Hello,

We build 1/5-scale radio-controlled cars and need a high-torque digital steering servo, 55 kg cm class, about 20,000 a year.

It runs from the receiver at 6.0 to 7.4 V. We need 5.9 N m at stall over that whole range, 1.5 N m for as long as the driver asks for it, and 333 degrees per second unloaded at 7.4 V. Travel is 90 degrees each way for pulses of 500 to 2500 microseconds. If control fails, the output must not pass 110 degrees either way, or it wrecks our linkage. A jammed wheel must not burn the servo out. Play at the output should stay under 1 degree.

Our arms are 30 mm long and fit a 15-tooth, 8 mm spline with an M3 centre screw. The chassis opening is 66.5 x 30.5 mm, with a notch 10 mm wide and 8 mm deep in the middle of the end nearest the output, for the lead. The servo bears on top of the chassis plate and is held by four M4 screws on 75 x 17.5 mm. These pass through our rubber bushes, which have a 6.2 mm neck and are pushed in from the ends through a 3.4 mm gap. The output axis lies on the centre line, 17 mm from the middle of the screw pattern.

There is 47 mm of depth below the plate, 28 mm of height above it to the end of the spline, and 90 mm of length over everything on top. Please stay under 250 g.

The lead is 300 mm long and ends in the usual three-way plug of 2.54 mm pitch, whose contacts take 3 A continuously.

The cars run in rain and mud and get hosed down, so we want IP65, from -10 to +50 °C.

Regards

The designer's answer:

**What the arm asks of the case**

At stall, the 30 mm arm pulls sideways on the spline with 5.9 / 0.03, about 196 N, in any direction. That side load and the 5.9 N m size the structure. The long-term load is 1.5 N m, about 5 kg on the same arm, and it sizes the cooling.

The opening leaves a body of 66 x 30 mm, with 0.25 mm clear on each side. With 1.5 mm walls the room inside is 63 x 27 mm. The largest motor that leaves space for a cradle is about 24 mm across. I take a brushed one of 24.4 x 30.8 mm and stand it upright: it fits the 47 mm below the plate, and its shaft is parallel to the output, so spur gears serve throughout.

**220:1 between two side walls**

The motor gives 5.1 mN m/A and runs free at 13,700 rpm on 7.4 V. A ratio of 220 brings that to 62 rpm, or 373 degrees per second. The 27 mm room caps the last wheel: 35 teeth at module 0.7 are 25.5 mm across the tips, and a 14-tooth pinion gives 2.5:1. Two more stages would then have to make 9.4:1 each. That is 103 teeth on an 11-tooth pinion, 41 mm across even at module 0.4, so I need four stages: 11:54, 13:57, 11:45 and 14:35, together 220.1:1.

Laid out in a row, their centre distances add up to 58 mm before any wheel radius is counted, too long for 63 mm. I fold them. Gears 1 and 3 run free on one 3 mm pin near the middle of the case. Gear 2 has its own shaft almost above the motor, 14 mm from that pin where the motor is 13 mm from it. The second wheel then sits where its lower bearing should stand, so I make it a bell, 10 mm inside, over a 9.4 mm tower.

Tooth forces grow from stage to stage, and the materials follow. The last mesh carries 5.9 N m / 12.25 mm = 482 N, and the third about 235 N after friction. All pinions but the motor's are case-hardened 16MnCr5, and so are the third wheel and the output gear. The first mesh sees under 20 N, so I make both its gears of brass; their contact pressure and wear are still to be worked out. The second wheel is 42CrMo4 at 30 HRC, because I estimate its contact pressure at about 1,200 MPa in a stall, which would dent brass. All but the output gear are turned and hobbed, and the first three wheels are each pressed on a knurled spigot of their pinion. The pinions have positive profile shift against undercut. Their wheels give up the same amount, so centre distances stay standard.

On the centre pin, both meshes of gear 3 push the same way, 482 + 235 N. Taken as simply held at both ends, the pin sees about 297 N x 8.4 mm / 2.65 mm³ = 940 MPa. A 60 HRC dowel pin bears that once, but steering reverses the load, and its fatigue life isn't calculated yet.

**Keeping the output shaft upright**

Two 688 ball bearings, 8 x 16 x 5 mm with a static rating of 710 N, fit the shaft. If I stack both directly above the wheel, their centres are 5 mm apart and the lower one takes 482 x 10.5 / 5 = 1,010 N, which is too much. So I put one above the wheel and one inside it, 13.7 mm apart. The lower then carries 482 x 9.9 / 13.7 + 196 x 7.85 / 13.7 = 460 N, or 480 N with the teeth's radial push.

That lower bearing sits on a hollow post of a gear deck. The post sees 480 x 2.5 mm of bending, under 30 MPa at its foot. The potentiometer hangs below the deck and its shaft rises through the post into a slot in the output gear, so it reads the output directly. Its slit blade is 0.08 mm thicker than the slot and springs without play.

The deck and the top cover hold opposite ends of every gear shaft but the motor's, so they must line up. Two 2 mm dowels join them, in holes held to 0.02 mm. The middle case stops 0.15 mm short of the cover, so the screws clamp cover on deck, metal to metal.

A 2.5 mm spring pin in the output gear meets two lugs in the cover at about 97 degrees.

**Five larger pieces and how they are made**

The top cover and deck are full of bosses and ribs. At 20,000 a year a die pays, so both are die-cast in A380, with outer walls leaning 1 degree and 0.4 mm of stock on cut faces. In each, the shaft and dowel seats are cut in one set-up. The cover also has the 4 mm ears, because it holds the upper bearing and the arm's pull then goes straight to the chassis.

The middle case could be moulded in plastic, but it has to take the motor's heat. I extrude it in 6063-T6 with the motor's cradle, screw channels and ribs in the section, then saw it, mill both ends and anodise it. The bottom cover carries neither gears nor heat, so it is moulded in ABS.

The output gear combines teeth, spline, blade slot and bearing recess, so it is metal injection moulded, then hardened below the spline and ground at its bearing seats. Moulded teeth need more backlash, 0.07 mm against 0.03 mm in the hobbed third mesh. Their roots are moulded at R0.25, and I estimate 540 MPa there at stall.

**Current, heat and water**

The 0.55 ohm winding would draw 13.4 A at stall and give over 9 N m. The board limits it to 8.3 A: 8.15 A x 5.1 x 220.1 x 0.65 = 5.9 N m. This needs only 4.6 V at the winding, so it also holds at 6.0 V. After 0.6 s above 2.2 A, the limit drops to 2.2 A. That gives 1.5 N m and 2.2² x 0.55 = 2.7 W. The metal outside is about 0.012 m², so in still air, at about 10 W/m²K, I expect it to run some 23 K above its surroundings.

The potentiometer's wires have loops long enough to lift the board out. The lead leaves low in the end wall through a grommet with a hole for each core, in line with the chassis notch. No wire crosses a moving joint.

An 8 x 1 mm O-ring seals the shaft, nitrile gaskets seal both case joints, and every outside screw has its own ring. The lower gasket is 2 mm tall and squeezed by 0.45 mm, so that it can follow the ABS as it creeps.

**Putting it together**

Potentiometer, gear 1 and motor go on the deck, and this unit drops into the middle case. Gear 2, the output gear and gear 3 follow from above, then the upper bearing, the shaft seal and the top cover with its two M2 screws. From below come the board, the bottom cover and four M2.5 x 45 screws at 0.1 N m, about 200 N each against 250 N for all the gaskets. Undoing these four opens the board for service. The two M2 screws must come out as well to reach the gears.

**Against the brief**

- Size: met. 66 x 30 mm body in 66.5 x 30.5 mm, 42.4 of 47 mm below the plate, 24.4 of 28 mm above it, 81.8 of 90 mm over the ears. The grommet (8.2 mm wide) and lead (5.8 mm out) stand proud of the end wall and need the 10 x 8 mm notch.
- Interfaces: met. Open 6.2 mm ear holes with 3.4 mm gaps on 75 x 17.5 mm, output axis at 17 mm, 15-tooth spline with M3 thread, 300 mm lead with its plug.
- Mass: met by calculation. I aim for 205 g, and a rough sum of the pieces gives up to 225 g, against 250 g.
- Stall torque: to be tested. I calculate 5.9 N m, for 0.6 s at a time, with an assumed gear efficiency of 0.65. Should the gears lose more, both current limits must rise.
- Continuous torque: to be tested. I calculate 1.5 N m, but at +50 °C the case reaches about 73 °C and the winding more. Its temperature, with the resistance of hot copper, must be worked out before release, for a jam as well.
- Speed: met, 373 degrees per second calculated at 7.4 V, against 333.
- Travel: met, 90 degrees each way for 500 to 2500 microseconds.
- Stops: to be tested. They act at about 97 degrees, of the 110 allowed, but must also survive a full-speed hit, whose force on pin, lugs and teeth I have yet to calculate.
- Jammed wheel: the limit falls to 2.2 A. To be tested.
- Play: tooth gaps alone give 0.44 degrees at the arm. With bearing and position errors I estimate 0.8. To be tested.
- Plug: met for lasting loads, at 2.2 A or less against 3 A. The first 0.6 s of a stall draw 5.5 to 7 A. That stays open: the buyer must say whether the contacts may carry such bursts, or the supply needs a heavier connector. Repeated stalls are to be tested.
- IP65 and temperature: to be tested. The weak spot is the lower gasket, where I expect about 0.28 mm of squeeze to remain after creep. ABS creeps faster on a 73 °C case, so this needs a sum for that heat, and a stiffer plastic if too little is left.

design.py (build123d, millimetres) builds the pieces and their assembly, and ends with product, the parts list, where each made piece names the folder of its shop programs. Its other words: bodies: what moves as one, the first standing still; joins: how the copies of a body hold; joints: a tree, each at 0 in the pose drawn; couples: gears, screws, belts and cables; cables: drawn only; order: each copy with the way it comes from, and how far; show: about six seconds of the product at work; stands: false if it is held, hung or bolted down; mounted: what a wall, door or bench holds; yearly: how many are made in a year; spec: the ratings, loads, sizes and flows of such a product; drives: what moves each axis; tools: tool points with their payload; tolerances: datums, sizes and fits that matter, by piece. Part 1 of 2:

FILE: design.py
"""Large digital steering servo, 55 kg cm: a brushed motor, four spur stages and a potentiometer in a three-layer case."""

import math
from typing import NamedTuple

from build123d import *


# ---------------------------------------------------------------- case
CASE_L, CASE_W, CASE_R = 66, 30, 2
BOTTOM_H, MIDDLE_H, ROOF_H = 7, 35.4, 15.7
WALL = 1.5  # of the middle case
ROOM_L, ROOM_W, ROOM_R = CASE_L - 2 * WALL, CASE_W - 2 * WALL, 2
SEAM = 0.15  # the middle case stops this short of the top cover, so that the screws clamp the deck
MILL_R = 1.6  # inside corners of the middle case's pockets
LEAD_IN = 0.3  # chamfer at seats and pilots
DRAFT, ROOT_R = 0.5, 0.5  # of the mouldings
SKIN_DRAFT = 1  # the die castings' outer walls lean in by so many degrees
CORE_DRAFT, CAST_STOCK = 2, 0.4  # their inner walls, and the stock on their cut faces
CAST_R, PLAN_R = 0.8, 1.2  # their inside corners: at floors, and upright
CASE_SCREW_X, CASE_SCREW_Y = 28.8, 10.8
CASE_SCREWS = [(i * CASE_SCREW_X, j * CASE_SCREW_Y) for i in (-1, 1) for j in (-1, 1)]
CASE_SCREW_D, CASE_SCREW_L, CASE_SCREW_THREAD, CASE_SCREW_HOLE = 2.5, 45, 10, 2.8
TOP_SCREW_X, TOP_SCREW_Y = -8.5, 12.7
TOP_SCREWS = [(TOP_SCREW_X, j * TOP_SCREW_Y) for j in (-1, 1)]
TOP_SCREW_D, TOP_SCREW_L, TOP_SCREW_HOLE = 2, 20, 2.2  # length and hole
TOP_RING_CORD, TOP_RING_SEAT_D, TOP_RING_SEAT_H = 0.6, 3.5, 0.45  # seals under the head of each top screw
RIB_R = 2.1  # ribs that carry the top screws
GASKET_CORD, GROOVE_W, GROOVE_H = 0.9, 1.05, 0.7  # upper gasket
LOWER_GASKET_W, LOWER_GASKET_H, LOWER_GROOVE_W, LOWER_GROOVE_H = 0.8, 2, 0.9, 1.55  # tall and soft (50 Shore A), to follow the plastic cover as it creeps
DOWEL_D, DOWEL_L, DOWEL_SUNK = 2, 8, 3.5  # ISO 8734; they hold the cover's seats in line with the deck's
DOWELS = [(i * 29.8, -i * 7.4) for i in (-1, 1)]
DOWEL_BOSS_X, DOWEL_BOSS_R, DOWEL_POSITION = 30.5, 2.4, 0.02  # the last is the zone that each hole's axis keeps to


# ---------------------------------------------------------------- gear train, 220.1 : 1
class Teeth(NamedTuple):
    module: float
    count: int
    shift: float
    backlash: float

    @property
    def tip_d(self):
        return self.module * (self.count + 2 + 2 * self.shift)

    @property
    def root_d(self):
        return self.module * (self.count - 2.5 + 2 * self.shift)


FREE_MESH, CLOSE_MESH, MOULDED_MESH = (0.025, 0.06), (0.01, 0.02), (0.01, 0.06)  # backlash of pinion and wheel


def stage(module, pinion, wheel, shift, backlash):
    """Pinion and wheel; the wheel gives up the shift that the pinion gains, so the centre distance is standard."""
    return Teeth(module, pinion, shift, backlash[0]), Teeth(module, wheel, -shift, backlash[1])


def centres(pinion, wheel):
    return pinion.module * (pinion.count + wheel.count) / 2


MOTOR_PINION, WHEEL_1 = stage(0.4, 11, 54, 0.4, FREE_MESH)
PINION_1, WHEEL_2 = stage(0.4, 13, 57, 0.5, FREE_MESH)
PINION_2, WHEEL_3 = stage(0.5, 11, 45, 0.4, CLOSE_MESH)
PINION_3, OUTPUT_WHEEL = stage(0.7, 14, 35, 0.3, MOULDED_MESH)
PRESSURE_ANGLE, TOOTH_CHAMFER = 20, 0.15
OUTPUT_X = -17
CENTRE_X = OUTPUT_X + centres(PINION_3, OUTPUT_WHEEL)
MOTOR_X = CENTRE_X + centres(MOTOR_PINION, WHEEL_1)
SECOND_X = CENTRE_X + centres(PINION_1, WHEEL_2)
TRAVEL, STOP_TRAVEL = 90, 97  # degrees each way: by the controller, and to the hard stops

CENTRE_PIN_D, CENTRE_PIN_L = 3, 22  # ISO 8734
PIVOT_D, PIVOT_L = 2, 2.5  # the second pinion is cut on its shaft: this is its lower journal, and the upper is the centre pin's size
PIN_OVER, SLIP, RUNNING = 0.006, 0.015, 0.025  # over the nominal size: an m6 pin, a hole that slips on it, a gear that runs on it
BUSH_SEAT, BUSH_L, SMALL_BUSH_SEAT, SMALL_BUSH_L, BUSH_PROUD = 5, 3.2, 4, 2.5, 0.3
PRESS, KNURL_PRESS, BEARING_PRESS, BEARING_SLIP = 0.03, 0.04, 0.012, 0.008  # interference, and the play of a sliding ring
CLOSURE = 0.015  # the bores of bushes and pinions are made so much larger, as pressing them in closes them
PINION_BORE = CENTRE_PIN_D + RUNNING + CLOSURE
REAM_STOCK, REAM_RELIEF = 0.2, 0.65  # the drill under a reamed seat is so much smaller, and goes so much deeper
END_FLOAT, OUTPUT_FLOAT = 0.25, 0.1  # of the gears on their pins, and of the output on its bearings
SMALL_SPIGOT, LARGE_SPIGOT = 4.5, 8  # wheel bores that take the pinions' knurled spigots
SPIGOT_PROUD = 0.1  # the hard spigot is the thrust face
WHEEL_1_W, WHEEL_1_H, WHEEL_1_HUB = 1.5, 1.8, 12
WHEEL_2_W, WHEEL_2_H, WHEEL_2_HUB, BELL_D, BELL_H = 2.5, 8.9, 8, 10, 5.2
BELL_WALL, WEB_D, WEB_Z = 1, 18.5, 1.4  # the second wheel is thinned to a web inside its rim
WHEEL_3_W = 3.5
PINION_1_W, PINION_2_W, PINION_3_W, MOTOR_PINION_W = 3.3, 4.1, 6.5, 3
SPIGOT_1_L = WHEEL_1_H + SPIGOT_PROUD
SPIGOT_2_L = WHEEL_2_H - BELL_H + SPIGOT_PROUD
SPIGOT_3_L = WHEEL_3_W + SPIGOT_PROUD
PINION_2_Z = PIVOT_L + SPIGOT_2_L  # where its teeth begin

BEARING_BORE, BEARING_D, BEARING_W = 8, 16, 5
INNER_RING_D, SHOULDER_D, RELIEF_D, RELIEF_H = 10.6, 9.6, 13.6, 0.1  # each shoulder touches one ring only
SEAL_CORD, GLAND_D, GLAND_H = 1, 9.6, 1.35  # O-ring 8 x 1 on the output shaft

# output gear, heights from its lower face
OUTPUT_HUB_D, OUTPUT_HUB_H, OUTPUT_W = 20.5, 3.3, 6
OUTPUT_FACE = OUTPUT_HUB_H + OUTPUT_W
OUTPUT_ROOT_R = 0.25  # the roots of its teeth are moulded round; the hob rounds those of the other gears
OUTPUT_SHOULDER, OUTPUT_H, OUTPUT_FILLET = 13.7, 27.1, 0.5
SPLINE_TEETH, SPLINE_D, SPLINE_L, SPLINE_CHAMFER = 15, 7.95, 6.1, 0.4  # takes a 15-tooth 8 mm servo arm
SPLINE_Z = OUTPUT_H - SPLINE_L
SPLINE_ROOT_D, SPLINE_CREST, SPLINE_TROUGH, SPLINE_DRAFT = 6.9, 6, 5, 0.25  # crest and trough in degrees, and the draft
SHAFT_CORE_Z = 14.4  # the shaft is cored up to here, to keep its walls even
JOURNAL_D, RECESS_D, RECESS_H = BEARING_BORE - BEARING_SLIP, BEARING_D - BEARING_PRESS, 6.6  # the upper bearing slides on, the lower is pressed in
ARM_SCREW_D, ARM_SCREW_DEPTH, ARM_SCREW_SINK = 3, 7, 3.7  # M3 for the arm's screw
BLADE_SLOT_L, BLADE_SLOT_W, BLADE_SLOT_H, BLADE_Y = 5.6, 2, 2.6, 0.4  # drives the potentiometer; off centre, so that its blade enters one way only
STOP_PIN_D, STOP_PIN_L, STOP_PIN_SUNK, STOP_R = 2.5, 6, 3, 9.2

# ---------------------------------------------------------------- motor and potentiometer
MOTOR_D, MOTOR_L, MOTOR_CAP_L = 24.4, 30.8, 2
MOTOR_BOSS_D, MOTOR_BOSS_H, MOTOR_SHAFT_D, MOTOR_SHAFT_L = 6.4, 1.7, 2, 5.2
MOTOR_SCREW_Y, MOTOR_SCREW_D, MOTOR_SCREW_L, MOTOR_THREAD_L = 8.5, 2.5, 5, 4
MOTOR_TAG_Y, MOTOR_TAG_L = 8, 1.7
POT_W, POT_H, POT_EAR_T, POT_SCREW_Y = 13, 5.5, 1, 8.8
POT_BUSH_D, POT_BUSH_H, POT_SHAFT_D = 6, 2, 4
POT_TAG_Y, POT_TAG_PITCH, POT_TAG_L = -5.5, 2.5, 2
POT_SCREW_D, POT_SCREW_L = 2, 5
BLADE_L, BLADE_SLIT, BLADE_SPRING = 7, 0.6, 0.08  # the slit blade is so much thicker than its slot, and each prong presses with 12 N

# ---------------------------------------------------------------- gear deck, heights from its underside
DECK_H, DECK_T, DECK_RIM, DECK_POST_R, DECK_PLAY = 7.8, 1.8, 1.3, 2.6, 0.1
GEAR_1_Z, PIN_BOSS_D = 3, 7
GEAR_3_Z = GEAR_1_Z + SPIGOT_1_L + PINION_1_W
GEAR_TOP = GEAR_3_Z + PINION_3_W + SPIGOT_3_L
GEAR_2_Z = GEAR_TOP - PINION_2_W - SPIGOT_2_L
OUTPUT_Z = 5.1
POST_D, POST_TOP, POST_CORE_D = BEARING_BORE - BEARING_SLIP, OUTPUT_Z + BEARING_W, 5.2
TOWER_D, TOWER_H, WELL_R = 9.4, GEAR_2_Z - BUSH_PROUD, WHEEL_1.tip_d / 2 + 0.2  # the boss over the motor pinion, cut back so that the first wheel drops past it
WELL_CUT_W, WELL_SWEEP, RIM_CUT_W = 4, 25, 7.5
CHAMBER_D, CHAMBER_H, CHAMBER_CORE_D = MOTOR_BOSS_D + 0.02, 5.7, 5.5
SPOT_FACE_D, MOTOR_SCREW_Z, SCREW_CORE_D = 5.4, 1.6, 3.3  # seats of the motor's screws, and the cored holes for the long ones
POT_SOCKET_D, POT_SOCKET_H = POT_BUSH_D + 0.05, POT_BUSH_H + 0.2
CROSS_RIB_W, END_RIB_W, DECK_RIB_H = 4, 2, 4.6
MOTOR_SCREWS = [(MOTOR_X, j * MOTOR_SCREW_Y) for j in (-1, 1)]
POT_SCREWS = [(OUTPUT_X, j * POT_SCREW_Y) for j in (-1, 1)]

# ---------------------------------------------------------------- top cover, heights from its underside
EAR_L, EAR_T = 81.8, 4
EAR_HOLE_D, EAR_SLOT_W, EAR_PITCH_X, EAR_PITCH_Y = 6.2, 3.4, 75, 17.5  # for rubber mounts on M4 screws
EAR_HOLES = [(i * EAR_PITCH_X / 2, j * EAR_PITCH_Y / 2) for i in (-1, 1) for j in (-1, 1)]
SHOULDER_L, SHOULDER_H = 65, 10.3
ROOF_END_X, EAVE_H = 29.7, 12
FACET_START_X, CREST_X, CREST_Y = -6, 25.3, 11.2
BRIGHT_CHAMFER, BEVEL_INSET, BEVEL_ANGLE = 0.4, 0.2, 30  # cut bright through the paint
STEP_DS, STEP_H, STEP_BLEND = (26.8, 17.7), 1.4, 0.2
EDGE_BREAK = 0.2  # of the ears and the shoulder
COVER_H = ROOF_H + len(STEP_DS) * STEP_H
SHAFT_HOLE_D = 8.3
NOTCH_W, NOTCH_FLOOR = 4.2, 13.8
COVER_BOSS_R, COVER_TAP_DEPTH, GEAR_ROOM_INSET = 2.3, 7.1, 0.1
LOW_CEILING = OUTPUT_Z + OUTPUT_FACE + 0.4 - DECK_H  # over the output gear
WHEEL_ROOM_D, WHEEL_ROOM_H = OUTPUT_WHEEL.tip_d + 0.4, LOW_CEILING + 0.1  # cut about the bearing's seat, so that the cast bosses keep clear of the output gear's teeth
BUSH_FACE = GEAR_TOP + END_FLOAT - DECK_H
HIGH_CEILING = BUSH_FACE + BUSH_PROUD  # over the third wheel
LOFT_W, LOFT_END_X, COLUMN_R = 25.2, 25.4, 3.2  # the upper gear room, and the columns that carry the top screws through it
STOP_X = OUTPUT_X - STOP_R * math.cos(math.radians(STOP_TRAVEL)) + STOP_PIN_D / 2
STOP_Y, STOP_LUG_T = 8.2, 2  # the two lugs that the stop pin meets
ROOF_T, ROOF_RIB_W, SEAT_BOSS_D, BUSH_BOSS_D = 2, 2, 19.6, 8.4
ARC_POCKET_W, ARC_POCKET_SWEEP = 2.5, 85  # round the bearing's boss
BEARING_SEAT_H = OUTPUT_Z + OUTPUT_SHOULDER + BEARING_W + OUTPUT_FLOAT - DECK_H
GLAND_Z = BEARING_SEAT_H + RELIEF_H  # a shallow relief, so that the O-ring cannot leave its gland
LABEL_X, LABEL_L, LABEL_W, LABEL_R, LABEL_T = 11.35, 24.7, 17.7, 1, 0.15

# ---------------------------------------------------------------- middle case
CRADLE_D, CRADLE_WALL, CRADLE_GAP = MOTOR_D + 0.6, 1.2, 100  # as extruded; the gap, in degrees, faces the end wall
CHANNEL_D, CHANNEL_R, CHANNEL_SLIT, DIE_R = 3.4, 3, 2.2, 0.4
LEDGE_H, RIB_TAP_DEPTH = 3.6, 6.3

# ---------------------------------------------------------------- bottom cover, board and lead
FLOOR_T, BOTTOM_EDGE_R, BOTTOM_DRAFT = 1.8, 0.8, 1
LIP_T, LIP_H, LIP_PLAY = 0.9, 2.1, 0.2
HEAD_POCKET_D, HEAD_POCKET_H, FOOT_R, FOOT_H, BOTTOM_BOSS_R = 6, 3.5, 4.4, 5.6, 2.9
RING_CORD, RING_SEAT_D, RING_SEAT_H = 0.8, 3.8, 1  # seals on the plain shank of each long screw
LEAD_X, LEAD_Y, WIRE_D, SENSE_WIRE_D = -16, 10.5, 1.5, 0.9  # where the lead passes the board
LEAD_BEND, LEAD_LOOP_Z = 3 * WIRE_D, 20  # the lead's spare loop over the board
LOOP_X, LOOP_BEND, LOOP_PITCH = -8, 5.3, 1  # spare length of the potentiometer's wires
GROMMET_Z, GROMMET_L, GROMMET_W, GROMMET_SQUEEZE = 4.4, 7, 3.2, 0.25  # its hole, low in the end wall under the output, and the squeeze a side
GROMMET_NECK = WALL + LIP_PLAY + LIP_T
CORE_PITCH, CORE_GRIP = 1.9, 0.1  # the ribbon is split where it passes the grommet
FLANGE_LAP, BARB_LAP, FLANGE_T, BARB_TAPER = 0.7, 0.6, 1, 35
BOARD_T, BOARD_PLAY, BOARD_END_X, BOARD_MOTOR_R, BOARD_NOTCH_R = 1.2, 0.2, 4, 12.7, 1.8
POWER_HOLE, SENSE_HOLE = 1.4, 0.8
LEAD_NOTCH_W, LEAD_NOTCH_Y = 6, 7.8
LEAD_PADS = [(LEAD_X + k * 2.8, 0) for k in (-1, 0, 1)]  # signal, plus, minus
MOTOR_PADS = [(-1, j * MOTOR_TAG_Y) for j in (1, -1)]
POT_PADS = [(OUTPUT_X + k * POT_TAG_PITCH, -11.4) for k in (-1, 0, 1)]  # 3.3 V, wiper, ground
PAD_X, PAD_L, PAD_W, PAD_R, PAD_T = TOP_SCREW_X, 18, 9, 1.5, 3  # foam, between the two ribs that the board lies against
PAD_SQUEEZE, PAD_RIB_W, PAD_RIB_PITCH = 1, 1.2, 3.4
COIL_R, COIL_Y, COIL_TURNS, PLUG_Y = 18, 42, 2, 62  # the 300 mm lead lies coiled behind the case
PLUG_W, PLUG_L, PLUG_T, PLUG_PITCH = 7.9, 14, 2.6, 2.54  # three-way JR servo plug

# ---------------------------------------------------------------- levels above the floor
JOINT_Z = BOTTOM_H + MIDDLE_H
DECK_Z = JOINT_Z - DECK_H
BOARD_Z = BOTTOM_H + LEDGE_H - BOARD_T
PAD_Z = BOARD_Z + PAD_SQUEEZE - PAD_T

UP = (Align.CENTER, Align.CENTER, Align.MIN)
DOWN = (Align.CENTER, Align.CENTER, Align.MAX)
FLIP = Rot(180, 0, 0)
END_WALL = Plane((-CASE_L / 2, 0, GROMMET_Z), x_dir=(0, 1, 0), z_dir=(1, 0, 0))  # at the grommet, looking in


def level(z):
    return Plane.XY.offset(z)


def edges_at(part, z):
    return part.edges().filter_by(lambda edge: all(abs((edge @ t).Z - z) < 1e-4 for t in (0, 0.5, 1)))


def corners(sketch):
    """The vertices at which a sketch's outline has a kink."""
    ends = [(edge @ t, edge % t) for edge in sketch.edges() for t in (0, 1)]
    found = []
    for vertex in sketch.vertices():
        first, second = [way for point, way in ends if (point - Vector(vertex)).length < 1e-4]
        if first.cross(second).length > 0.02:
            found.append(vertex)
    return found


def lean(height, angle):
    """How far a drafted wall moves in over that height."""
    return height * math.tan(math.radians(angle))


def drafted(plan, z0, z1, angle=CORE_DRAFT):
    """A wall, boss or core that has this plan at z0 and narrows toward z1."""
    with BuildPart() as body:
        with BuildSketch(level(z0)):
            add(plan)
        extrude(amount=z1 - z0)
        draft(body.faces().sort_by(Axis.Z)[1:-1], level(z0), math.copysign(angle, z1 - z0))
    return body.part


def cored(plan, z0, z1):
    """A room in a die casting: drafted, and rounded at its far end."""
    with BuildPart() as room:
        add(drafted(plan, z0, z1))
        fillet(edges_at(room, z1), CAST_R)
    return room.part


def drafted_pin(d, z0, z1, angle=DRAFT):
    """A boss or core pin on the z axis that is d across at z0 and narrows toward z1."""
    return turned([(0, z0), (d, z0), (d - 2 * lean(abs(z1 - z0), angle), z1), (0, z1)])


def turned(profile):
    """The solid of a half section, given as (diameter, z) corners."""
    with BuildPart() as blank:
        with BuildSketch(Plane.XZ):
            with BuildLine():
                Polyline(*[(d / 2, z) for d, z in profile], close=True)
            make_face()
        revolve(axis=Axis.Z)
    return blank.part


def mouth(d):
    """The lead-in of a hole of diameter d that opens downward at z = 0."""
    return turned([(0, 0), (d + 2 * LEAD_IN, 0), (d, LEAD_IN), (0, LEAD_IN)])


def reamed_hole(d, depth):
    """A blind seat that opens downward at z = 0, with its lead-in, and the drill's relief beyond it."""
    drill, end = round(d - REAM_STOCK, 1), depth + REAM_RELIEF
    return turned([(0, 0), (d + 2 * LEAD_IN, 0), (d, LEAD_IN), (d, depth), (drill, depth), (drill, end), (0, end)])


# ================================================================ plans that the layers share
def rib_plan(inset):
    """The two ribs for the top screws, blended into the wall."""
    screw, wall = Vector(TOP_SCREWS[1]), ROOM_W / 2 - inset
    drop = TOP_SCREW_Y - (ROOM_W / 2 - MILL_R)
    reach = math.sqrt((RIB_R + MILL_R) ** 2 - drop**2)
    left, right = (screw + Vector(j * reach, -drop).normalized() * (RIB_R + inset) for j in (-1, 1))
    start, end = TOP_SCREW_X - reach, TOP_SCREW_X + reach
    with BuildSketch() as ribs:
        with BuildLine():
            RadiusArc((start, wall), left, MILL_R - inset)
            RadiusArc(left, right, -RIB_R - inset)
            RadiusArc(right, (end, wall), MILL_R - inset)
            Polyline((end, wall), (end, CASE_W / 2), (start, CASE_W / 2), (start, wall))
        make_face()
        mirror(about=Plane.XZ)
    return ribs.sketch


def room_plan(inset=0.0, ribs=True):
    """The inside of the case wall."""
    with BuildSketch() as plan:
        RectangleRounded(ROOM_L - 2 * inset, ROOM_W - 2 * inset, ROOM_R - inset)
        if ribs:
            add(rib_plan(inset), mode=Mode.SUBTRACT)
    return plan.sketch


def corner_blocks(radius, size=12):
    """A boss round each long screw, joined to both walls of its corner."""
    reach = size / 2 - radius
    with BuildSketch() as blocks:
        with GridLocations(2 * (CASE_SCREW_X + reach), 2 * (CASE_SCREW_Y + reach), 2, 2):
            RectangleRounded(size, size, radius)
    return blocks.sketch


def between_bosses(room, radius, blend, dowels=False):
    with BuildSketch() as plan:
        add(room)
        add(corner_blocks(radius), mode=Mode.SUBTRACT)
        if dowels:
            with Locations(*[(math.copysign(DOWEL_BOSS_X, x), y) for x, y in DOWELS]):
                Circle(DOWEL_BOSS_R, mode=Mode.SUBTRACT)
        fillet(corners(plan), blend)
    return plan.sketch


# ================================================================ top cover
def skin_lean(z):
    """How far the cover's walls stand in from their size at the parting."""
    return lean(z + CAST_STOCK, SKIN_DRAFT)


def roof_plan(inset=0.0):
    with BuildSketch() as plan:
        with Locations((OUTPUT_X, 0)):
            Circle(CASE_W / 2 - inset)
            Rectangle(ROOF_END_X + skin_lean(EAVE_H) - inset - OUTPUT_X, CASE_W - 2 * inset, align=(Align.MIN, Align.CENTER))
    return plan.sketch


def roof_facets():
    """Corners of the two side facets and of the end slope; the first two of each lie on the roof."""
    ridge_y, eave_y = (CASE_W / 2 - skin_lean(z) for z in (ROOF_H, EAVE_H))
    sides = [[(FACET_START_X, j * ridge_y, ROOF_H), (CREST_X, j * CREST_Y, ROOF_H), (ROOF_END_X, j * eave_y, EAVE_H)] for j in (-1, 1)]
    end = [(CREST_X, -CREST_Y, ROOF_H), (CREST_X, CREST_Y, ROOF_H), (ROOF_END_X, eave_y, EAVE_H)]
    return [[Vector(p) for p in facet] for facet in (sides[0], end, sides[1])]


def facet_plane(a, b, c):
    normal = (b - a).cross(c - a)
    return Plane(a, z_dir=normal if normal.Z > 0 else -normal)


def bevel_plane(a, b, c):
    """The narrow bright bevel along a facet's upper edge."""
    normal = facet_plane(a, b, c).z_dir
    out, slope = Vector(normal.X, normal.Y).normalized(), math.radians(BEVEL_ANGLE)
    return Plane(a - out * BEVEL_INSET, z_dir=out * math.sin(slope) + Vector(0, 0, math.cos(slope)))


def gear_room_plan():
    return between_bosses(room_plan(GEAR_ROOM_INSET), COVER_BOSS_R, PLAN_R, dowels=True)


def upper_room_plan(inset=0.0):
    """The outline of the upper gear room, less the columns of the top screws and the stop lugs that lean on them."""
    with BuildSketch() as columns:
        with Locations(TOP_SCREWS[1]):
            Circle(COLUMN_R + inset)
        foot = [(STOP_X - inset, STOP_Y - inset), (STOP_X + STOP_LUG_T, STOP_Y - inset)]
        Polygon(*foot, (TOP_SCREW_X, TOP_SCREW_Y - RIB_R - inset), (TOP_SCREW_X, CASE_W), (STOP_X - inset, CASE_W), align=None)
        mirror(about=Plane.XZ)
    with BuildSketch() as plan:
        with Locations((OUTPUT_X, 0)):
            Circle(LOFT_W / 2 - inset)
            Rectangle(LOFT_END_X - inset - OUTPUT_X, LOFT_W - 2 * inset, align=(Align.MIN, Align.CENTER))
        add(columns.sketch, mode=Mode.SUBTRACT)
    return plan.sketch


def loft_plan():
    """The upper room, for the third wheel, the second pinion and the stop pin."""
    with BuildSketch() as plan:
        add(upper_room_plan())
        fillet(corners(plan), PLAN_R)
    return plan.sketch


def roof_pockets_plan():
    """The pockets that the bosses of bearing and bushes, and their ribs, leave under the roof."""
    with BuildSketch() as plan:
        add(upper_room_plan(ROOF_RIB_W / 2))
        split(bisect_by=Plane.YZ.offset(TOP_SCREW_X), keep=Keep.TOP)
        with Locations((OUTPUT_X, 0)):
            Circle(SEAT_BOSS_D / 2, mode=Mode.SUBTRACT)
        with Locations((CENTRE_X, 0), (SECOND_X, 0)):
            Circle(BUSH_BOSS_D / 2, mode=Mode.SUBTRACT)
            Rectangle(ROOF_RIB_W, CASE_W, mode=Mode.SUBTRACT)
        Rectangle(2 * SECOND_X, ROOF_RIB_W, mode=Mode.SUBTRACT)
        fillet(corners(plan), PLAN_R)
        SlotArc(Edge.make_circle((SEAT_BOSS_D + ARC_POCKET_W) / 2, Plane((OUTPUT_X, 0, 0)), 180 - ARC_POCKET_SWEEP, 180 + ARC_POCKET_SWEEP), ARC_POCKET_W)
    return plan.sketch


def slab(length, height):
    """A layer of the case's width, with its upper edge broken."""
    with BuildPart() as layer:
        with BuildSketch(mode=Mode.PRIVATE) as plan:
            RectangleRounded(length, CASE_W, CASE_R)
        add(drafted(plan.sketch, -CAST_STOCK, height, SKIN_DRAFT))
        chamfer(layer.edges().group_by(Axis.Z)[-1], EDGE_BREAK)
    return layer.part


def screw_notches(width):
    with BuildSketch() as plan:
        with GridLocations(0, 2 * TOP_SCREW_Y + NOTCH_W, 1, 2), Locations((TOP_SCREW_X, 0)):
            SlotCenterToCenter(NOTCH_W, width, rotation=90)
    return plan.sketch


def cover_outside(bright=True):
    """The cover's outer form, from the parting up; as cast, its bright edges are not yet cut."""
    with BuildPart() as cover:
        # roof: round about the output, with three facets and two round steps
        add(drafted(roof_plan(), -CAST_STOCK, ROOF_H, SKIN_DRAFT))
        if bright:
            chamfer(cover.edges().group_by(Axis.Z)[-1], BRIGHT_CHAMFER)
        for facet in roof_facets():
            split(bisect_by=facet_plane(*facet), keep=Keep.BOTTOM)
            if bright:
                split(bisect_by=bevel_plane(*facet), keep=Keep.BOTTOM)
        for k, d in enumerate(STEP_DS):
            with Locations((OUTPUT_X, 0, ROOF_H + k * STEP_H)):
                add(drafted_pin(d, 0, STEP_H, CORE_DRAFT))
            if bright:
                chamfer(cover.edges().sort_by(Axis.Z)[-1], BRIGHT_CHAMFER)
            fillet(edges_at(cover, ROOF_H + k * STEP_H).filter_by(GeomType.CIRCLE).sort_by(SortBy.RADIUS)[0], STEP_BLEND)
        # body, and the mounting ears with their open holes
        add(slab(SHOULDER_L + 2 * skin_lean(EAR_T), SHOULDER_H))
        add(slab(EAR_L, EAR_T))
        with BuildSketch(mode=Mode.PRIVATE) as holes:
            with Locations(*EAR_HOLES):
                Circle(EAR_HOLE_D / 2)
            with GridLocations(EAR_L, EAR_PITCH_Y, 2, 2):
                Rectangle(EAR_L - EAR_PITCH_X, EAR_SLOT_W)
        for hole in holes.faces():
            add(drafted(hole, EAR_T, -CAST_STOCK), mode=Mode.SUBTRACT)
        with Locations(level(EAR_T)), Locations(*EAR_HOLES):
            Cone(EAR_HOLE_D / 2 - EDGE_BREAK, EAR_HOLE_D / 2 + EDGE_BREAK, 2 * EDGE_BREAK, align=DOWN, mode=Mode.SUBTRACT)
        # notches for the heads of the top screws, with stock to cut
        for notch in screw_notches(NOTCH_W - CAST_STOCK).faces():
            add(drafted(notch, ROOF_H, NOTCH_FLOOR + CAST_STOCK), mode=Mode.SUBTRACT)
    return cover.part


def cover_core():
    """All that is hollow as cast: the two gear rooms, the pockets under the roof, and the leads of the seats"""
    with BuildPart() as core:
        add(cored(gear_room_plan(), -CAST_STOCK, LOW_CEILING))
        add(cored(loft_plan(), LOW_CEILING - CAST_R, HIGH_CEILING))
        for pocket in roof_pockets_plan().faces():
            add(cored(pocket, HIGH_CEILING - CAST_R, ROOF_H - ROOF_T))
        with Locations((OUTPUT_X, 0)):
            add(drafted_pin(BEARING_D - 2 * CAST_STOCK, HIGH_CEILING, BEARING_SEAT_H - CAST_STOCK, CORE_DRAFT))
        fillet(edges_at(core, BEARING_SEAT_H - CAST_STOCK), CAST_R)
        with Locations((OUTPUT_X, 0)):
            add(drafted_pin(SHAFT_HOLE_D - CAST_STOCK, BEARING_SEAT_H - CAST_STOCK, COVER_H, CORE_DRAFT))
        with Locations((CENTRE_X, 0), (SECOND_X, 0)):
            add(drafted_pin(BUSH_SEAT - 2 * CAST_STOCK, HIGH_CEILING, BUSH_FACE + BUSH_L, CORE_DRAFT))
    return core.part


def make_top_cover():
    with BuildPart() as cover:
        add(cover_outside())
        add(cover_core(), mode=Mode.SUBTRACT)
        split(bisect_by=Plane.XY, keep=Keep.TOP)
        # notches, holes and seal seats for the top screws
        with BuildSketch(level(NOTCH_FLOOR)):
            add(screw_notches(NOTCH_W))
        extrude(amount=COVER_H, mode=Mode.SUBTRACT)
        with Locations(level(NOTCH_FLOOR)), Locations(*TOP_SCREWS):
            Cylinder(TOP_SCREW_HOLE / 2, NOTCH_FLOOR, align=DOWN, mode=Mode.SUBTRACT)
            Cylinder(TOP_RING_SEAT_D / 2, TOP_RING_SEAT_H, align=DOWN, mode=Mode.SUBTRACT)
        # room for the output gear, seat for the 688 bearing, relief and O-ring gland, with their lead-ins
        with Locations((OUTPUT_X, 0)):
            for d, height in cover_bores():
                Cylinder(d / 2, height, align=UP, mode=Mode.SUBTRACT)
        for d, z in ((BEARING_D + BEARING_SLIP, HIGH_CEILING), (GLAND_D, GLAND_Z)):
            with Locations((OUTPUT_X, 0, z)):
                add(mouth(d), mode=Mode.SUBTRACT)
                Cylinder(d / 2 + LEAD_IN, CAST_R, align=DOWN, mode=Mode.SUBTRACT)
        # bush seats, dowel holes and M2.5 threads
        with Locations((CENTRE_X, 0, HIGH_CEILING), (SECOND_X, 0, HIGH_CEILING)):
            add(reamed_hole(BUSH_SEAT, BUSH_L - BUSH_PROUD), mode=Mode.SUBTRACT)
        with Locations(*DOWELS):
            add(reamed_hole(DOWEL_D + SLIP, DOWEL_L - DOWEL_SUNK + END_FLOAT), mode=Mode.SUBTRACT)
        with Locations(*CASE_SCREWS):
            Cylinder(CASE_SCREW_D / 2, COVER_TAP_DEPTH, align=UP, mode=Mode.SUBTRACT)
    return cover.part


def cover_bores():
    """Diameter and upper end of each step of the output bore."""
    return [(WHEEL_ROOM_D, WHEEL_ROOM_H), (BEARING_D + BEARING_SLIP, BEARING_SEAT_H), (RELIEF_D, GLAND_Z), (GLAND_D, GLAND_Z + GLAND_H), (SHAFT_HOLE_D, COVER_H)]


def make_label():
    with BuildPart() as label:
        with BuildSketch():
            RectangleRounded(LABEL_L, LABEL_W, LABEL_R)
        extrude(amount=LABEL_T)
    return label.part


# ================================================================ middle case
def middle_section():
    """The extruded section: wall, motor cradle, screw ribs and four open screw channels."""
    with BuildSketch() as cradle:
        Circle(CRADLE_D / 2 + CRADLE_WALL)
        Circle(CRADLE_D / 2, mode=Mode.SUBTRACT)
        Polygon((0, 0), *[Vector(CASE_W, 0).rotate(Axis.Z, j * CRADLE_GAP / 2) for j in (-1, 1)], align=None, mode=Mode.SUBTRACT)
    with BuildSketch() as section:
        RectangleRounded(CASE_L, CASE_W, CASE_R)
        add(between_bosses(room_plan(), CHANNEL_R, 2 * DIE_R), mode=Mode.SUBTRACT)
        with Locations((MOTOR_X, 0)):
            add(cradle.sketch)
        fillet([v for v in corners(section) if abs(v.Y) > CRADLE_D / 2], 2 * DIE_R)
        for x, y in CASE_SCREWS:
            with Locations(Location((x, y, 0), math.degrees(math.atan2(-math.copysign(1, y), -math.copysign(1, x))))):
                Circle(CHANNEL_D / 2, mode=Mode.SUBTRACT)
                Rectangle(CHANNEL_R + DIE_R, CHANNEL_SLIT, align=(Align.MIN, Align.CENTER), mode=Mode.SUBTRACT)
        fillet(corners(section), DIE_R)
    return section.sketch


def make_middle_case():
    with BuildPart() as case:
        extrude(middle_section(), MIDDLE_H - SEAM)
        # pockets: below for the board, above for the deck
        extrude(room_plan(ribs=False), LEDGE_H, mode=Mode.SUBTRACT)
        with BuildSketch(level(MIDDLE_H - DECK_H)):
            add(room_plan())
        extrude(amount=DECK_H, mode=Mode.SUBTRACT)
        with Locations((MOTOR_X, 0, MIDDLE_H - DECK_H)):
            add(FLIP * mouth(CRADLE_D), mode=Mode.SUBTRACT)
        # gasket rebates
        extrude(room_plan(-LOWER_GROOVE_W, ribs=False), LOWER_GROOVE_H, mode=Mode.SUBTRACT)
        with BuildSketch(level(MIDDLE_H - GROOVE_H)):
            add(room_plan(-GROOVE_W, ribs=False))
        extrude(amount=GROOVE_H, mode=Mode.SUBTRACT)
        # M2 threads for the top screws
        with Locations(level(MIDDLE_H - GROOVE_H)), Locations(*TOP_SCREWS):
            Cylinder(TOP_SCREW_D / 2, RIB_TAP_DEPTH, align=DOWN, mode=Mode.SUBTRACT)
    return case.part


def across(path):
    """The plane of a gasket's section, its x upright."""
    return Plane(path @ 0, x_dir=(0, 0, 1), z_dir=path % 0)


def make_upper_gasket():
    path = room_plan(-GROOVE_W / 2).wire()
    with BuildPart() as ring:
        with BuildSketch(across(path)):
            Circle(GASKET_CORD / 2)
        sweep(path=path)
    return ring.part


def make_lower_gasket():
    path = room_plan((LIP_PLAY - LOWER_GROOVE_W) / 2, ribs=False).wire()
    with BuildPart() as ring:
        with BuildSketch(across(path)):
            SlotOverall(LOWER_GASKET_H, LOWER_GASKET_W)
        sweep(path=path)
    return ring.part


# ================================================================ bottom cover
def head_pockets():
    """Counterbores for the long screws, each with a seat for its seal ring."""
    with BuildPart() as pockets:
        with Locations(*CASE_SCREWS):
            add(drafted_pin(HEAD_POCKET_D, 0, HEAD_POCKET_H, BOTTOM_DRAFT))
            add(drafted_pin(RING_SEAT_D, HEAD_POCKET_H, HEAD_POCKET_H + RING_SEAT_H))
    return pockets.part


def lead_hole():
    """The grommet's hole through the end wall."""
    with BuildPart() as hole:
        with BuildSketch(END_WALL):
            SlotOverall(GROMMET_L, GROMMET_W)
        extrude(amount=GROMMET_NECK + FLANGE_T, taper=DRAFT)
    return hole.part


def bottom_outside():
    with BuildPart() as outside:
        with BuildSketch(level(BOTTOM_H)):
            RectangleRounded(CASE_L, CASE_W, CASE_R)
        extrude(amount=-BOTTOM_H, taper=BOTTOM_DRAFT)
        fillet(outside.edges().group_by(Axis.Z)[0], BOTTOM_EDGE_R)
    return outside.part


def make_bottom_cover():
    top = BOTTOM_H + LIP_H
    with BuildPart() as cover:
        add(bottom_outside())
        # lip that enters the middle case
        with BuildSketch(level(BOTTOM_H)):
            add(room_plan(LIP_PLAY, ribs=False))
        extrude(amount=LIP_H, taper=DRAFT)
        chamfer(cover.edges().group_by(Axis.Z)[-1], LEAD_IN)
        # hollow between the screw bosses, which widen over the screw heads
        for radius, upper, lower in ((BOTTOM_BOSS_R, top, FOOT_H), (FOOT_R, FOOT_H, FLOOR_T)):
            inside = room_plan(LIP_PLAY + LIP_T + lean(top - upper, DRAFT), ribs=False)
            with BuildSketch(level(upper)):
                add(between_bosses(inside, radius, LIP_T))
            extrude(amount=lower - upper, taper=DRAFT, mode=Mode.SUBTRACT)
        # ribs under the foam pad
        with BuildSketch(level(FLOOR_T)):
            with Locations((PAD_X, 0)), GridLocations(PAD_RIB_PITCH, 0, 3, 1):
                SlotOverall(PAD_L - PAD_R, PAD_RIB_W, rotation=90)
        extrude(amount=PAD_Z - FLOOR_T, taper=BOTTOM_DRAFT)
        fillet(edges_at(cover, FLOOR_T), ROOT_R)
        add(head_pockets(), mode=Mode.SUBTRACT)
        with Locations(*CASE_SCREWS):
            add(drafted_pin(CASE_SCREW_HOLE, top, HEAD_POCKET_H), mode=Mode.SUBTRACT)
        add(lead_hole(), mode=Mode.SUBTRACT)
    return cover.part


def lead_passage():
    """A hole for each core of the lead, which it grips all round."""
    with BuildSketch() as passage:
        with GridLocations(CORE_PITCH, 0, 3, 1):
            Circle((WIRE_D - CORE_GRIP) / 2)
    return passage.sketch


def make_grommet():
    """A neck in the end wall, a flange inside that takes the lead's pull, and a tapered barb outside."""
    with BuildPart() as grommet:
        for z, lap, height, taper in ((0, GROMMET_SQUEEZE, GROMMET_NECK, 0), (GROMMET_NECK, FLANGE_LAP, FLANGE_T, 0), (0, BARB_LAP, -FLANGE_T, BARB_TAPER)):
            with BuildSketch(level(z)):
                SlotOverall(GROMMET_L + 2 * lap, GROMMET_W + 2 * lap)
            extrude(amount=height, taper=taper)
        extrude(lead_passage(), GROMMET_NECK + FLANGE_T, both=True, mode=Mode.SUBTRACT)
    return grommet.part


def board_plan():
    with BuildSketch() as plan:
        add(room_plan(BOARD_PLAY, ribs=False))
        split(bisect_by=Plane.YZ.offset(BOARD_END_X), keep=Keep.BOTTOM)
        add(corner_blocks(BOARD_NOTCH_R), mode=Mode.SUBTRACT)
        with Locations((MOTOR_X, 0)):
            Circle(BOARD_MOTOR_R, mode=Mode.SUBTRACT)
        with Locations((LEAD_X, LEAD_NOTCH_Y)):
            RectangleRounded(LEAD_NOTCH_W, CASE_W / 2, 1, align=(Align.CENTER, Align.MIN), mode=Mode.SUBTRACT)
    return plan.sketch


def make_control_board():
    with BuildPart() as board:
        with BuildSketch():
            add(board_plan())
            with Locations(*LEAD_PADS, *MOTOR_PADS):
                Circle(POWER_HOLE / 2, mode=Mode.SUBTRACT)
            with Locations(*POT_PADS):
                Circle(SENSE_HOLE / 2, mode=Mode.SUBTRACT)
        extrude(amount=BOARD_T)
    return board.part


def make_foam_pad():
    with BuildPart() as pad:
        with BuildSketch():
            RectangleRounded(PAD_L, PAD_W, PAD_R)
        extrude(amount=PAD_T)
    return pad.part


# ================================================================ gear deck
def tray_plan(inset=0.0):
    """The inside of the deck's rim."""
    with BuildSketch() as room:
        add(room_plan(DECK_PLAY + DECK_RIM, ribs=False))
        with Locations(*TOP_SCREWS):
            Circle(RIB_R + DECK_PLAY + DECK_RIM, mode=Mode.SUBTRACT)
    with BuildSketch() as plan:
        add(between_bosses(room.sketch, DECK_POST_R, PLAN_R, dowels=True))
        if inset:
            offset(amount=-inset)
    return plan.sketch


def floor_plan():
    """The three pockets that the ribs of the output post leave in the tray, at the ribs' top."""
    with BuildSketch() as plan:
        add(tray_plan(lean(DECK_H + CAST_STOCK - DECK_RIB_H, CORE_DRAFT)))
        with Locations((OUTPUT_X, 0)):
            Circle(SHOULDER_D / 2, mode=Mode.SUBTRACT)
            Rectangle(CROSS_RIB_W, CASE_W, mode=Mode.SUBTRACT)
            Rectangle(CASE_W, END_RIB_W, align=(Align.MAX, Align.CENTER), mode=Mode.SUBTRACT)
        fillet(corners(plan), PLAN_R)
    return plan.sketch


def well_plan():
    """What is cut from the tower's side, so that the first wheel drops past it."""
    with BuildSketch() as plan:
        SlotArc(Edge.make_circle(WELL_R - WELL_CUT_W / 2, Plane((CENTRE_X, 0, 0)), -WELL_SWEEP, WELL_SWEEP), WELL_CUT_W)
    return plan.sketch


def deck_outside():
    """The tray's outer form, from the parting at its rim down, with a lead-in round the lower edge."""
    with BuildPart() as outside:
        add(drafted(room_plan(DECK_PLAY), DECK_H + CAST_STOCK, -CAST_STOCK, SKIN_DRAFT))
        chamfer(edges_at(outside, -CAST_STOCK), LEAD_IN + CAST_STOCK)
    return outside.part


def deck_pins():
    """The cored leads from below: the bore of the output post, and the chamber of the motor pinion."""
    with BuildPart() as pins:
        for x, d, top in ((OUTPUT_X, POST_CORE_D, POST_TOP + CAST_STOCK), (MOTOR_X, CHAMBER_CORE_D, CHAMBER_H - CAST_STOCK)):
            with Locations((x, 0)):
                add(drafted_pin(d, -CAST_STOCK, top, CORE_DRAFT))
        fillet(edges_at(pins, CHAMBER_H - CAST_STOCK), CAST_R)
    return pins.part


def deck_casting():
    top = DECK_H + CAST_STOCK
    with BuildPart() as deck:
        # tray with a cored post at each corner
        add(deck_outside())
        add(drafted(tray_plan(), top, DECK_RIB_H), mode=Mode.SUBTRACT)
        for pocket in floor_plan().faces():
            add(cored(pocket, DECK_RIB_H, DECK_T), mode=Mode.SUBTRACT)
        with Locations(*CASE_SCREWS):
            add(drafted_pin(SCREW_CORE_D, top, -CAST_STOCK, CORE_DRAFT), mode=Mode.SUBTRACT)
        # output post on its shoulder
        with Locations((OUTPUT_X, 0)):
            add(drafted_pin(SHOULDER_D, DECK_RIB_H, OUTPUT_Z + CAST_STOCK, CORE_DRAFT))
            add(drafted_pin(POST_D + 2 * CAST_STOCK, OUTPUT_Z, POST_TOP + CAST_STOCK, CORE_DRAFT))
        # boss for the centre pin, and the tower that carries the second gear over the motor pinion
        for x, d, height in ((CENTRE_X, PIN_BOSS_D, GEAR_1_Z), (SECOND_X, TOWER_D, TOWER_H)):
            with Locations((x, 0)):
                add(drafted_pin(d, DECK_T, height + CAST_STOCK, CORE_DRAFT))
            fillet(edges_at(deck, DECK_T).filter_by(GeomType.CIRCLE).filter_by(lambda edge: abs(edge.radius - d / 2) < 1e-4 and edge.is_closed), CAST_R)
        add(deck_pins(), mode=Mode.SUBTRACT)
        with Locations((SECOND_X, 0)):
            add(drafted_pin(SMALL_BUSH_SEAT - 2 * CAST_STOCK, TOWER_H + CAST_STOCK, GEAR_2_Z - SMALL_BUSH_L, CORE_DRAFT), mode=Mode.SUBTRACT)
        fillet(edges_at(deck, GEAR_2_Z - SMALL_BUSH_L), CAST_R)
    return deck.part


def make_gear_deck():
    with BuildPart() as deck:
        add(deck_casting())
        # faced: the underside, the tops of post and tower, the rim, and the boss of the centre pin
        split(bisect_by=Plane.XY, keep=Keep.TOP)
        split(bisect_by=level(TOWER_H), keep=Keep.BOTTOM)
        with BuildSketch(level(DECK_H)):
            Rectangle(CASE_L, CASE_W)
            Rectangle(CASE_L - 2 * RIM_CUT_W, CASE_W - 2 * RIM_CUT_W, mode=Mode.SUBTRACT)
        extrude(amount=TOWER_H, mode=Mode.SUBTRACT)
        with Locations((CENTRE_X, 0, GEAR_1_Z)):
            Cylinder(PIN_BOSS_D, TOWER_H, align=UP, mode=Mode.SUBTRACT)
        # seat of the 688 bearing on the post, the well of the first wheel, and the spot faces for the motor's screws
        with Locations((OUTPUT_X, 0)):
            add(turned([(POST_D, OUTPUT_Z), (BEARING_D, OUTPUT_Z), (BEARING_D, POST_TOP), (POST_D - 2 * LEAD_IN, POST_TOP), (POST_D, POST_TOP - LEAD_IN)]), mode=Mode.SUBTRACT)
        with BuildSketch(level(DECK_T)):
            add(well_plan())
        extrude(amount=TOWER_H, mode=Mode.SUBTRACT)
        with Locations(level(MOTOR_SCREW_Z)), Locations(*MOTOR_SCREWS):
            Cylinder(SPOT_FACE_D / 2, DECK_T, align=UP, mode=Mode.SUBTRACT)
        # from below: the motor's pilot, which opens toward the first wheel, and the potentiometer's socket
        for x, d, height in ((MOTOR_X, CHAMBER_D, CHAMBER_H), (OUTPUT_X, POT_SOCKET_D, POT_SOCKET_H)):
            with Locations((x, 0)):
                Cylinder(d / 2, height, align=UP, mode=Mode.SUBTRACT)
                add(mouth(d), mode=Mode.SUBTRACT)
        # from above: reamed seats for the centre pin, the small bush and the dowels
        with Locations((CENTRE_X, 0, GEAR_1_Z)):
            add(FLIP * reamed_hole(CENTRE_PIN_D, GEAR_1_Z), mode=Mode.SUBTRACT)
        with Locations((SECOND_X, 0, TOWER_H)):
            add(FLIP * reamed_hole(SMALL_BUSH_SEAT, SMALL_BUSH_L - BUSH_PROUD), mode=Mode.SUBTRACT)
        with Locations(level(DECK_H)), Locations(*DOWELS):
            add(FLIP * reamed_hole(DOWEL_D, DOWEL_SUNK), mode=Mode.SUBTRACT)
        # holes for the screws of potentiometer and motor
        for spots, d in ((POT_SCREWS, POT_SCREW_D), (MOTOR_SCREWS, CASE_SCREW_HOLE)):
            with Locations(*spots):
                Cylinder(d / 2, DECK_RIB_H, align=UP, mode=Mode.SUBTRACT)
    return deck.part


# ================================================================ gears
def tooth_gaps(teeth, root_fillet):
    """The involute gaps of a spur gear that has a tooth on +x."""
    pressure = math.radians(PRESSURE_ANGLE)
    pitch_r, root_r, out_r = teeth.module * teeth.count / 2, teeth.root_d / 2, teeth.tip_d / 2 + 0.02
    base_r = pitch_r * math.cos(pressure)
    thickness = teeth.module * (math.pi / 2 + 2 * teeth.shift * math.tan(pressure)) - teeth.backlash

    def flank(r, side):
        roll = math.acos(min(base_r / r, 1))
        half_tooth = thickness / 2 / pitch_r + math.tan(pressure) - pressure - math.tan(roll) + roll
        return Vector(r, 0).rotate(Axis.Z, side * math.degrees(math.pi / teeth.count - half_tooth))

    radii = [root_r + (out_r - root_r) * k / 6 for k in range(7)]
    with BuildSketch() as gap:
        with BuildLine():
            for side in (-1, 1):
                Spline(*[flank(r, side) for r in radii])
            Line(flank(root_r, -1), flank(root_r, 1))
            Polyline(flank(out_r, -1), (out_r + teeth.module, 0), flank(out_r, 1))
        make_face()
        if root_fillet:
            fillet(gap.vertices().sort_by(Axis.X)[:2], root_fillet)
    with BuildSketch() as gaps:
        with PolarLocations(0, teeth.count, start_angle=180 / teeth.count):
            add(gap.sketch)
    return gaps.sketch


def spur_gear(profile, teeth, z0, z1, root_fillet=0.0):
    """A turned blank with teeth from z0 to z1."""
    with BuildPart() as gear:
        add(turned(profile))
        with BuildSketch(level(z0)):
            add(tooth_gaps(teeth, root_fillet))
        extrude(amount=z1 - z0, mode=Mode.SUBTRACT)
    return gear.part


def rim(teeth, z0, z1):
    """The chamfered outside of a toothed rim, from below upward."""
    d, c = teeth.tip_d, TOOTH_CHAMFER
    return [(d - 2 * c, z0), (d, z0 + c), (d, z1 - c), (d - 2 * c, z1)]


def bore(d, z0, z1, c=LEAD_IN):
    """A bore with a lead-in at each end, from above downward."""
    return [(d + 2 * c, z1), (d, z1 - c), (d, z0 + c), (d + 2 * c, z0)]


def pinion_outside(teeth, width, spigot, z0, z1):
    """Teeth above; from z0 to z1 a knurled spigot, whose hard crests bite into the wheel's soft hub."""
    d = spigot + KNURL_PRESS
    return [(d - 2 * TOOTH_CHAMFER, z0), (d, z0 + TOOTH_CHAMFER), (d, z1), *rim(teeth, z1, z1 + width)]


def pinion_profile(teeth, width, spigot, length):
    return [*pinion_outside(teeth, width, spigot, 0, length), *bore(PINION_BORE, 0, length + width)]

def second_pinion_outside(stock=0.0):
    """Lower journal, spigot, teeth and upper journal, from below upward."""
    lower, upper = (d + SLIP - RUNNING + 2 * stock for d in (PIVOT_D, CENTRE_PIN_D))
    face = PINION_2_Z + PINION_2_W
    top = face + BUSH_L
    body = pinion_outside(PINION_2, PINION_2_W, SMALL_SPIGOT, PIVOT_L, PINION_2_Z)
    return [(lower - 2 * LEAD_IN, 0), (lower, LEAD_IN), (lower, PIVOT_L), *body, (upper, face), (upper, top - LEAD_IN), (upper - 2 * LEAD_IN, top)]


def motor_pinion_profile():
    return [*rim(MOTOR_PINION, 0, MOTOR_PINION_W), *bore(MOTOR_SHAFT_D, 0, MOTOR_PINION_W)]


def first_wheel_profile():
    return [*rim(WHEEL_1, 0, WHEEL_1_W), (WHEEL_1_HUB, WHEEL_1_W), (WHEEL_1_HUB, WHEEL_1_H), *bore(SMALL_SPIGOT, 0, WHEEL_1_H)]


def bell_recess():
    """The underside of the second wheel, from above downward: a bell that covers the deck's tower, then the web."""
    return [(BELL_D, BELL_H), (BELL_D, WEB_Z + LEAD_IN), (BELL_D + 2 * LEAD_IN, WEB_Z), (WEB_D, WEB_Z), (WEB_D, 0)]


def second_wheel_profile():
    d, crown = BELL_D + 2 * BELL_WALL, BELL_H + BELL_WALL
    outside = [(d, WHEEL_2_W), (d, crown - LEAD_IN), (d - 2 * LEAD_IN, crown)]
    hub = [(WHEEL_2_HUB, crown), (WHEEL_2_HUB, WHEEL_2_H - LEAD_IN), (WHEEL_2_HUB - 2 * LEAD_IN, WHEEL_2_H)]
    return [*rim(WHEEL_2, 0, WHEEL_2_W), *outside, *hub, *bore(SMALL_SPIGOT, BELL_H, WHEEL_2_H), *bell_recess()]


def third_wheel_profile():
    return [*rim(WHEEL_3, 0, WHEEL_3_W), *bore(LARGE_SPIGOT, 0, WHEEL_3_W)]


def bush_profile(seat, shaft, length):
    d, c = seat + PRESS, TOOTH_CHAMFER
    return [(d - 2 * c, 0), (d, c), (d, length - c), (d - 2 * c, length), *bore(shaft + SLIP + CLOSURE, 0, length)]


def make_bush():
    return turned(bush_profile(BUSH_SEAT, CENTRE_PIN_D, BUSH_L))


def make_small_bush():
    return turned(bush_profile(SMALL_BUSH_SEAT, PIVOT_D, SMALL_BUSH_L))


def make_motor_pinion():
    return spur_gear(motor_pinion_profile(), MOTOR_PINION, 0, MOTOR_PINION_W)


def make_first_pinion():
    return spur_gear(pinion_profile(PINION_1, PINION_1_W, SMALL_SPIGOT, SPIGOT_1_L), PINION_1, SPIGOT_1_L, SPIGOT_1_L + PINION_1_W)


def make_second_pinion():
    outside = second_pinion_outside()
    return spur_gear([(0, 0), *outside, (0, outside[-1][1])], PINION_2, PINION_2_Z, PINION_2_Z + PINION_2_W)


def make_third_pinion():
    return spur_gear(pinion_profile(PINION_3, PINION_3_W, LARGE_SPIGOT, SPIGOT_3_L), PINION_3, SPIGOT_3_L, SPIGOT_3_L + PINION_3_W)


def make_first_wheel():
    return spur_gear(first_wheel_profile(), WHEEL_1, 0, WHEEL_1_W)


def make_second_wheel():
    return spur_gear(second_wheel_profile(), WHEEL_2, 0, WHEEL_2_W)


def make_third_wheel():
    return spur_gear(third_wheel_profile(), WHEEL_3, 0, WHEEL_3_W)


def output_outside(stock):
    """Hub, toothed rim, shoulder and journal, from below upward; the journal's grinding stock carries its draft."""
    hub = [(OUTPUT_HUB_D, 0), (OUTPUT_HUB_D + 2 * lean(OUTPUT_HUB_H, DRAFT), OUTPUT_HUB_H)]
    shoulder = [(SHOULDER_D + 2 * lean(OUTPUT_SHOULDER - OUTPUT_FACE, DRAFT), OUTPUT_FACE), (SHOULDER_D, OUTPUT_SHOULDER)]
    journal = [(JOURNAL_D + 3 * stock, OUTPUT_SHOULDER), (JOURNAL_D + 2 * stock, SPLINE_Z)]
    return [*hub, *rim(OUTPUT_WHEEL, OUTPUT_HUB_H, OUTPUT_FACE), *shoulder, *journal]


def blade_slot_plan(wider=0.0):
    with BuildSketch() as plan:
        with Locations((0, BLADE_Y)):
            SlotOverall(BLADE_SLOT_L + 2 * wider, BLADE_SLOT_W + 2 * wider)
    return plan.sketch


def output_hollow(stock):
    """The seat of the lower 688 bearing, the slot for the potentiometer's blade, and the core that runs on up the shaft"""
    seat = [(RECESS_D + 2 * LEAD_IN, 0), (RECESS_D - 2 * stock, LEAD_IN + stock), (RECESS_D - 3 * stock, BEARING_W)]
    with BuildPart() as hollow:
        add(turned([(0, 0), *seat, (RELIEF_D, BEARING_W), (RELIEF_D, RECESS_H), (0, RECESS_H)]))
        fillet(edges_at(hollow, RECESS_H), OUTPUT_FILLET)
        for lead_in, depth, taper in ((0, BLADE_SLOT_H, 0), (LEAD_IN, LEAD_IN, 45)):
            with BuildSketch(level(RECESS_H)):
                add(blade_slot_plan(lead_in))
            extrude(amount=depth, taper=taper)
        add(drafted(blade_slot_plan(), RECESS_H + BLADE_SLOT_H, SHAFT_CORE_Z, SKIN_DRAFT))
        fillet(edges_at(hollow, SHAFT_CORE_Z), OUTPUT_FILLET)
    return hollow.part


def spline():
    """Straight-sided serrations with a trough on +x, chamfered at the end."""
    pitch = 360 / SPLINE_TEETH
    tooth = [(SPLINE_ROOT_D, SPLINE_TROUGH / 2), (SPLINE_D, (pitch - SPLINE_CREST) / 2), (SPLINE_D, (pitch + SPLINE_CREST) / 2), (SPLINE_ROOT_D, pitch - SPLINE_TROUGH / 2)]
    with BuildPart() as serrations:
        with BuildSketch(level(SPLINE_Z)):
            Polygon(*[Vector(d / 2, 0).rotate(Axis.Z, k * pitch + angle) for k in range(SPLINE_TEETH) for d, angle in tooth], align=None)
        extrude(amount=SPLINE_L, taper=SPLINE_DRAFT)
        end = [(SPLINE_D - 2 * SPLINE_CHAMFER, OUTPUT_H), (SPLINE_D + 2 * SPLINE_CHAMFER, OUTPUT_H), (SPLINE_D + 2 * SPLINE_CHAMFER, OUTPUT_H - 2 * SPLINE_CHAMFER)]
        add(turned(end), mode=Mode.SUBTRACT)
    return serrations.part


def output_moulding(stock=0.0):
    with BuildPart() as gear:
        add(spur_gear([(0, 0), *output_outside(stock), (0, SPLINE_Z)], OUTPUT_WHEEL, OUTPUT_HUB_H, OUTPUT_FACE, OUTPUT_ROOT_R))
        for z in (OUTPUT_HUB_H, OUTPUT_FACE):
            fillet(edges_at(gear, z).filter_by(lambda edge: edge.is_closed), OUTPUT_FILLET)
        add(spline())
        add(output_hollow(stock), mode=Mode.SUBTRACT)
        # hole for the stop pin, with its lead-in
        with Locations((-STOP_R, 0, OUTPUT_FACE)):
            CounterSinkHole(STOP_PIN_D / 2, STOP_PIN_D / 2 + LEAD_IN, STOP_PIN_SUNK, 90)
    return gear.part


def make_output_gear():
    with BuildPart() as gear:
        add(output_moulding())
        with Locations((0, 0, OUTPUT_H)):
            CounterSinkHole(ARM_SCREW_D / 2, ARM_SCREW_SINK / 2, ARM_SCREW_DEPTH, 90)
    return gear.part


# ================================================================ bought parts
def make_motor_can():
    with BuildPart() as can:
        Cylinder(MOTOR_D / 2, MOTOR_L - MOTOR_CAP_L, align=DOWN)
        fillet(can.edges().sort_by(Axis.Z)[-1], 0.9)
        Cylinder(MOTOR_BOSS_D / 2, MOTOR_BOSS_H, align=UP)
        chamfer(can.edges().sort_by(Axis.Z)[-1], LEAD_IN)
        with Locations((0, 0, -MOTOR_L)):
            Cylinder(MOTOR_D / 2 - 0.5, MOTOR_CAP_L, align=UP)  # brush cap
            Cylinder(MOTOR_BOSS_D / 2, MOTOR_BOSS_H, align=DOWN)  # rear bearing
            with Locations((0, -MOTOR_TAG_Y), (0, MOTOR_TAG_Y)):
                Box(0.4, 2.4, MOTOR_TAG_L, align=DOWN)  # solder tags
            Cylinder(MOTOR_SHAFT_D / 2 + 0.05, MOTOR_L + MOTOR_BOSS_H, align=UP, mode=Mode.SUBTRACT)
        with Locations((0, -MOTOR_SCREW_Y), (0, MOTOR_SCREW_Y)):
            Cylinder(MOTOR_SCREW_D / 2, MOTOR_THREAD_L, align=DOWN, mode=Mode.SUBTRACT)
    return can.part


def make_motor_shaft():
    with BuildPart() as shaft:
        with Locations((0, 0, MOTOR_SHAFT_L)):
            Cylinder(MOTOR_SHAFT_D / 2, MOTOR_SHAFT_L + MOTOR_L - END_FLOAT, align=DOWN)
            Cylinder((MOTOR_SHAFT_D + PRESS) / 2, MOTOR_PINION_W, align=DOWN)  # knurled end
        chamfer(shaft.edges().sort_by(Axis.Z)[-1], 0.2)
    return shaft.part
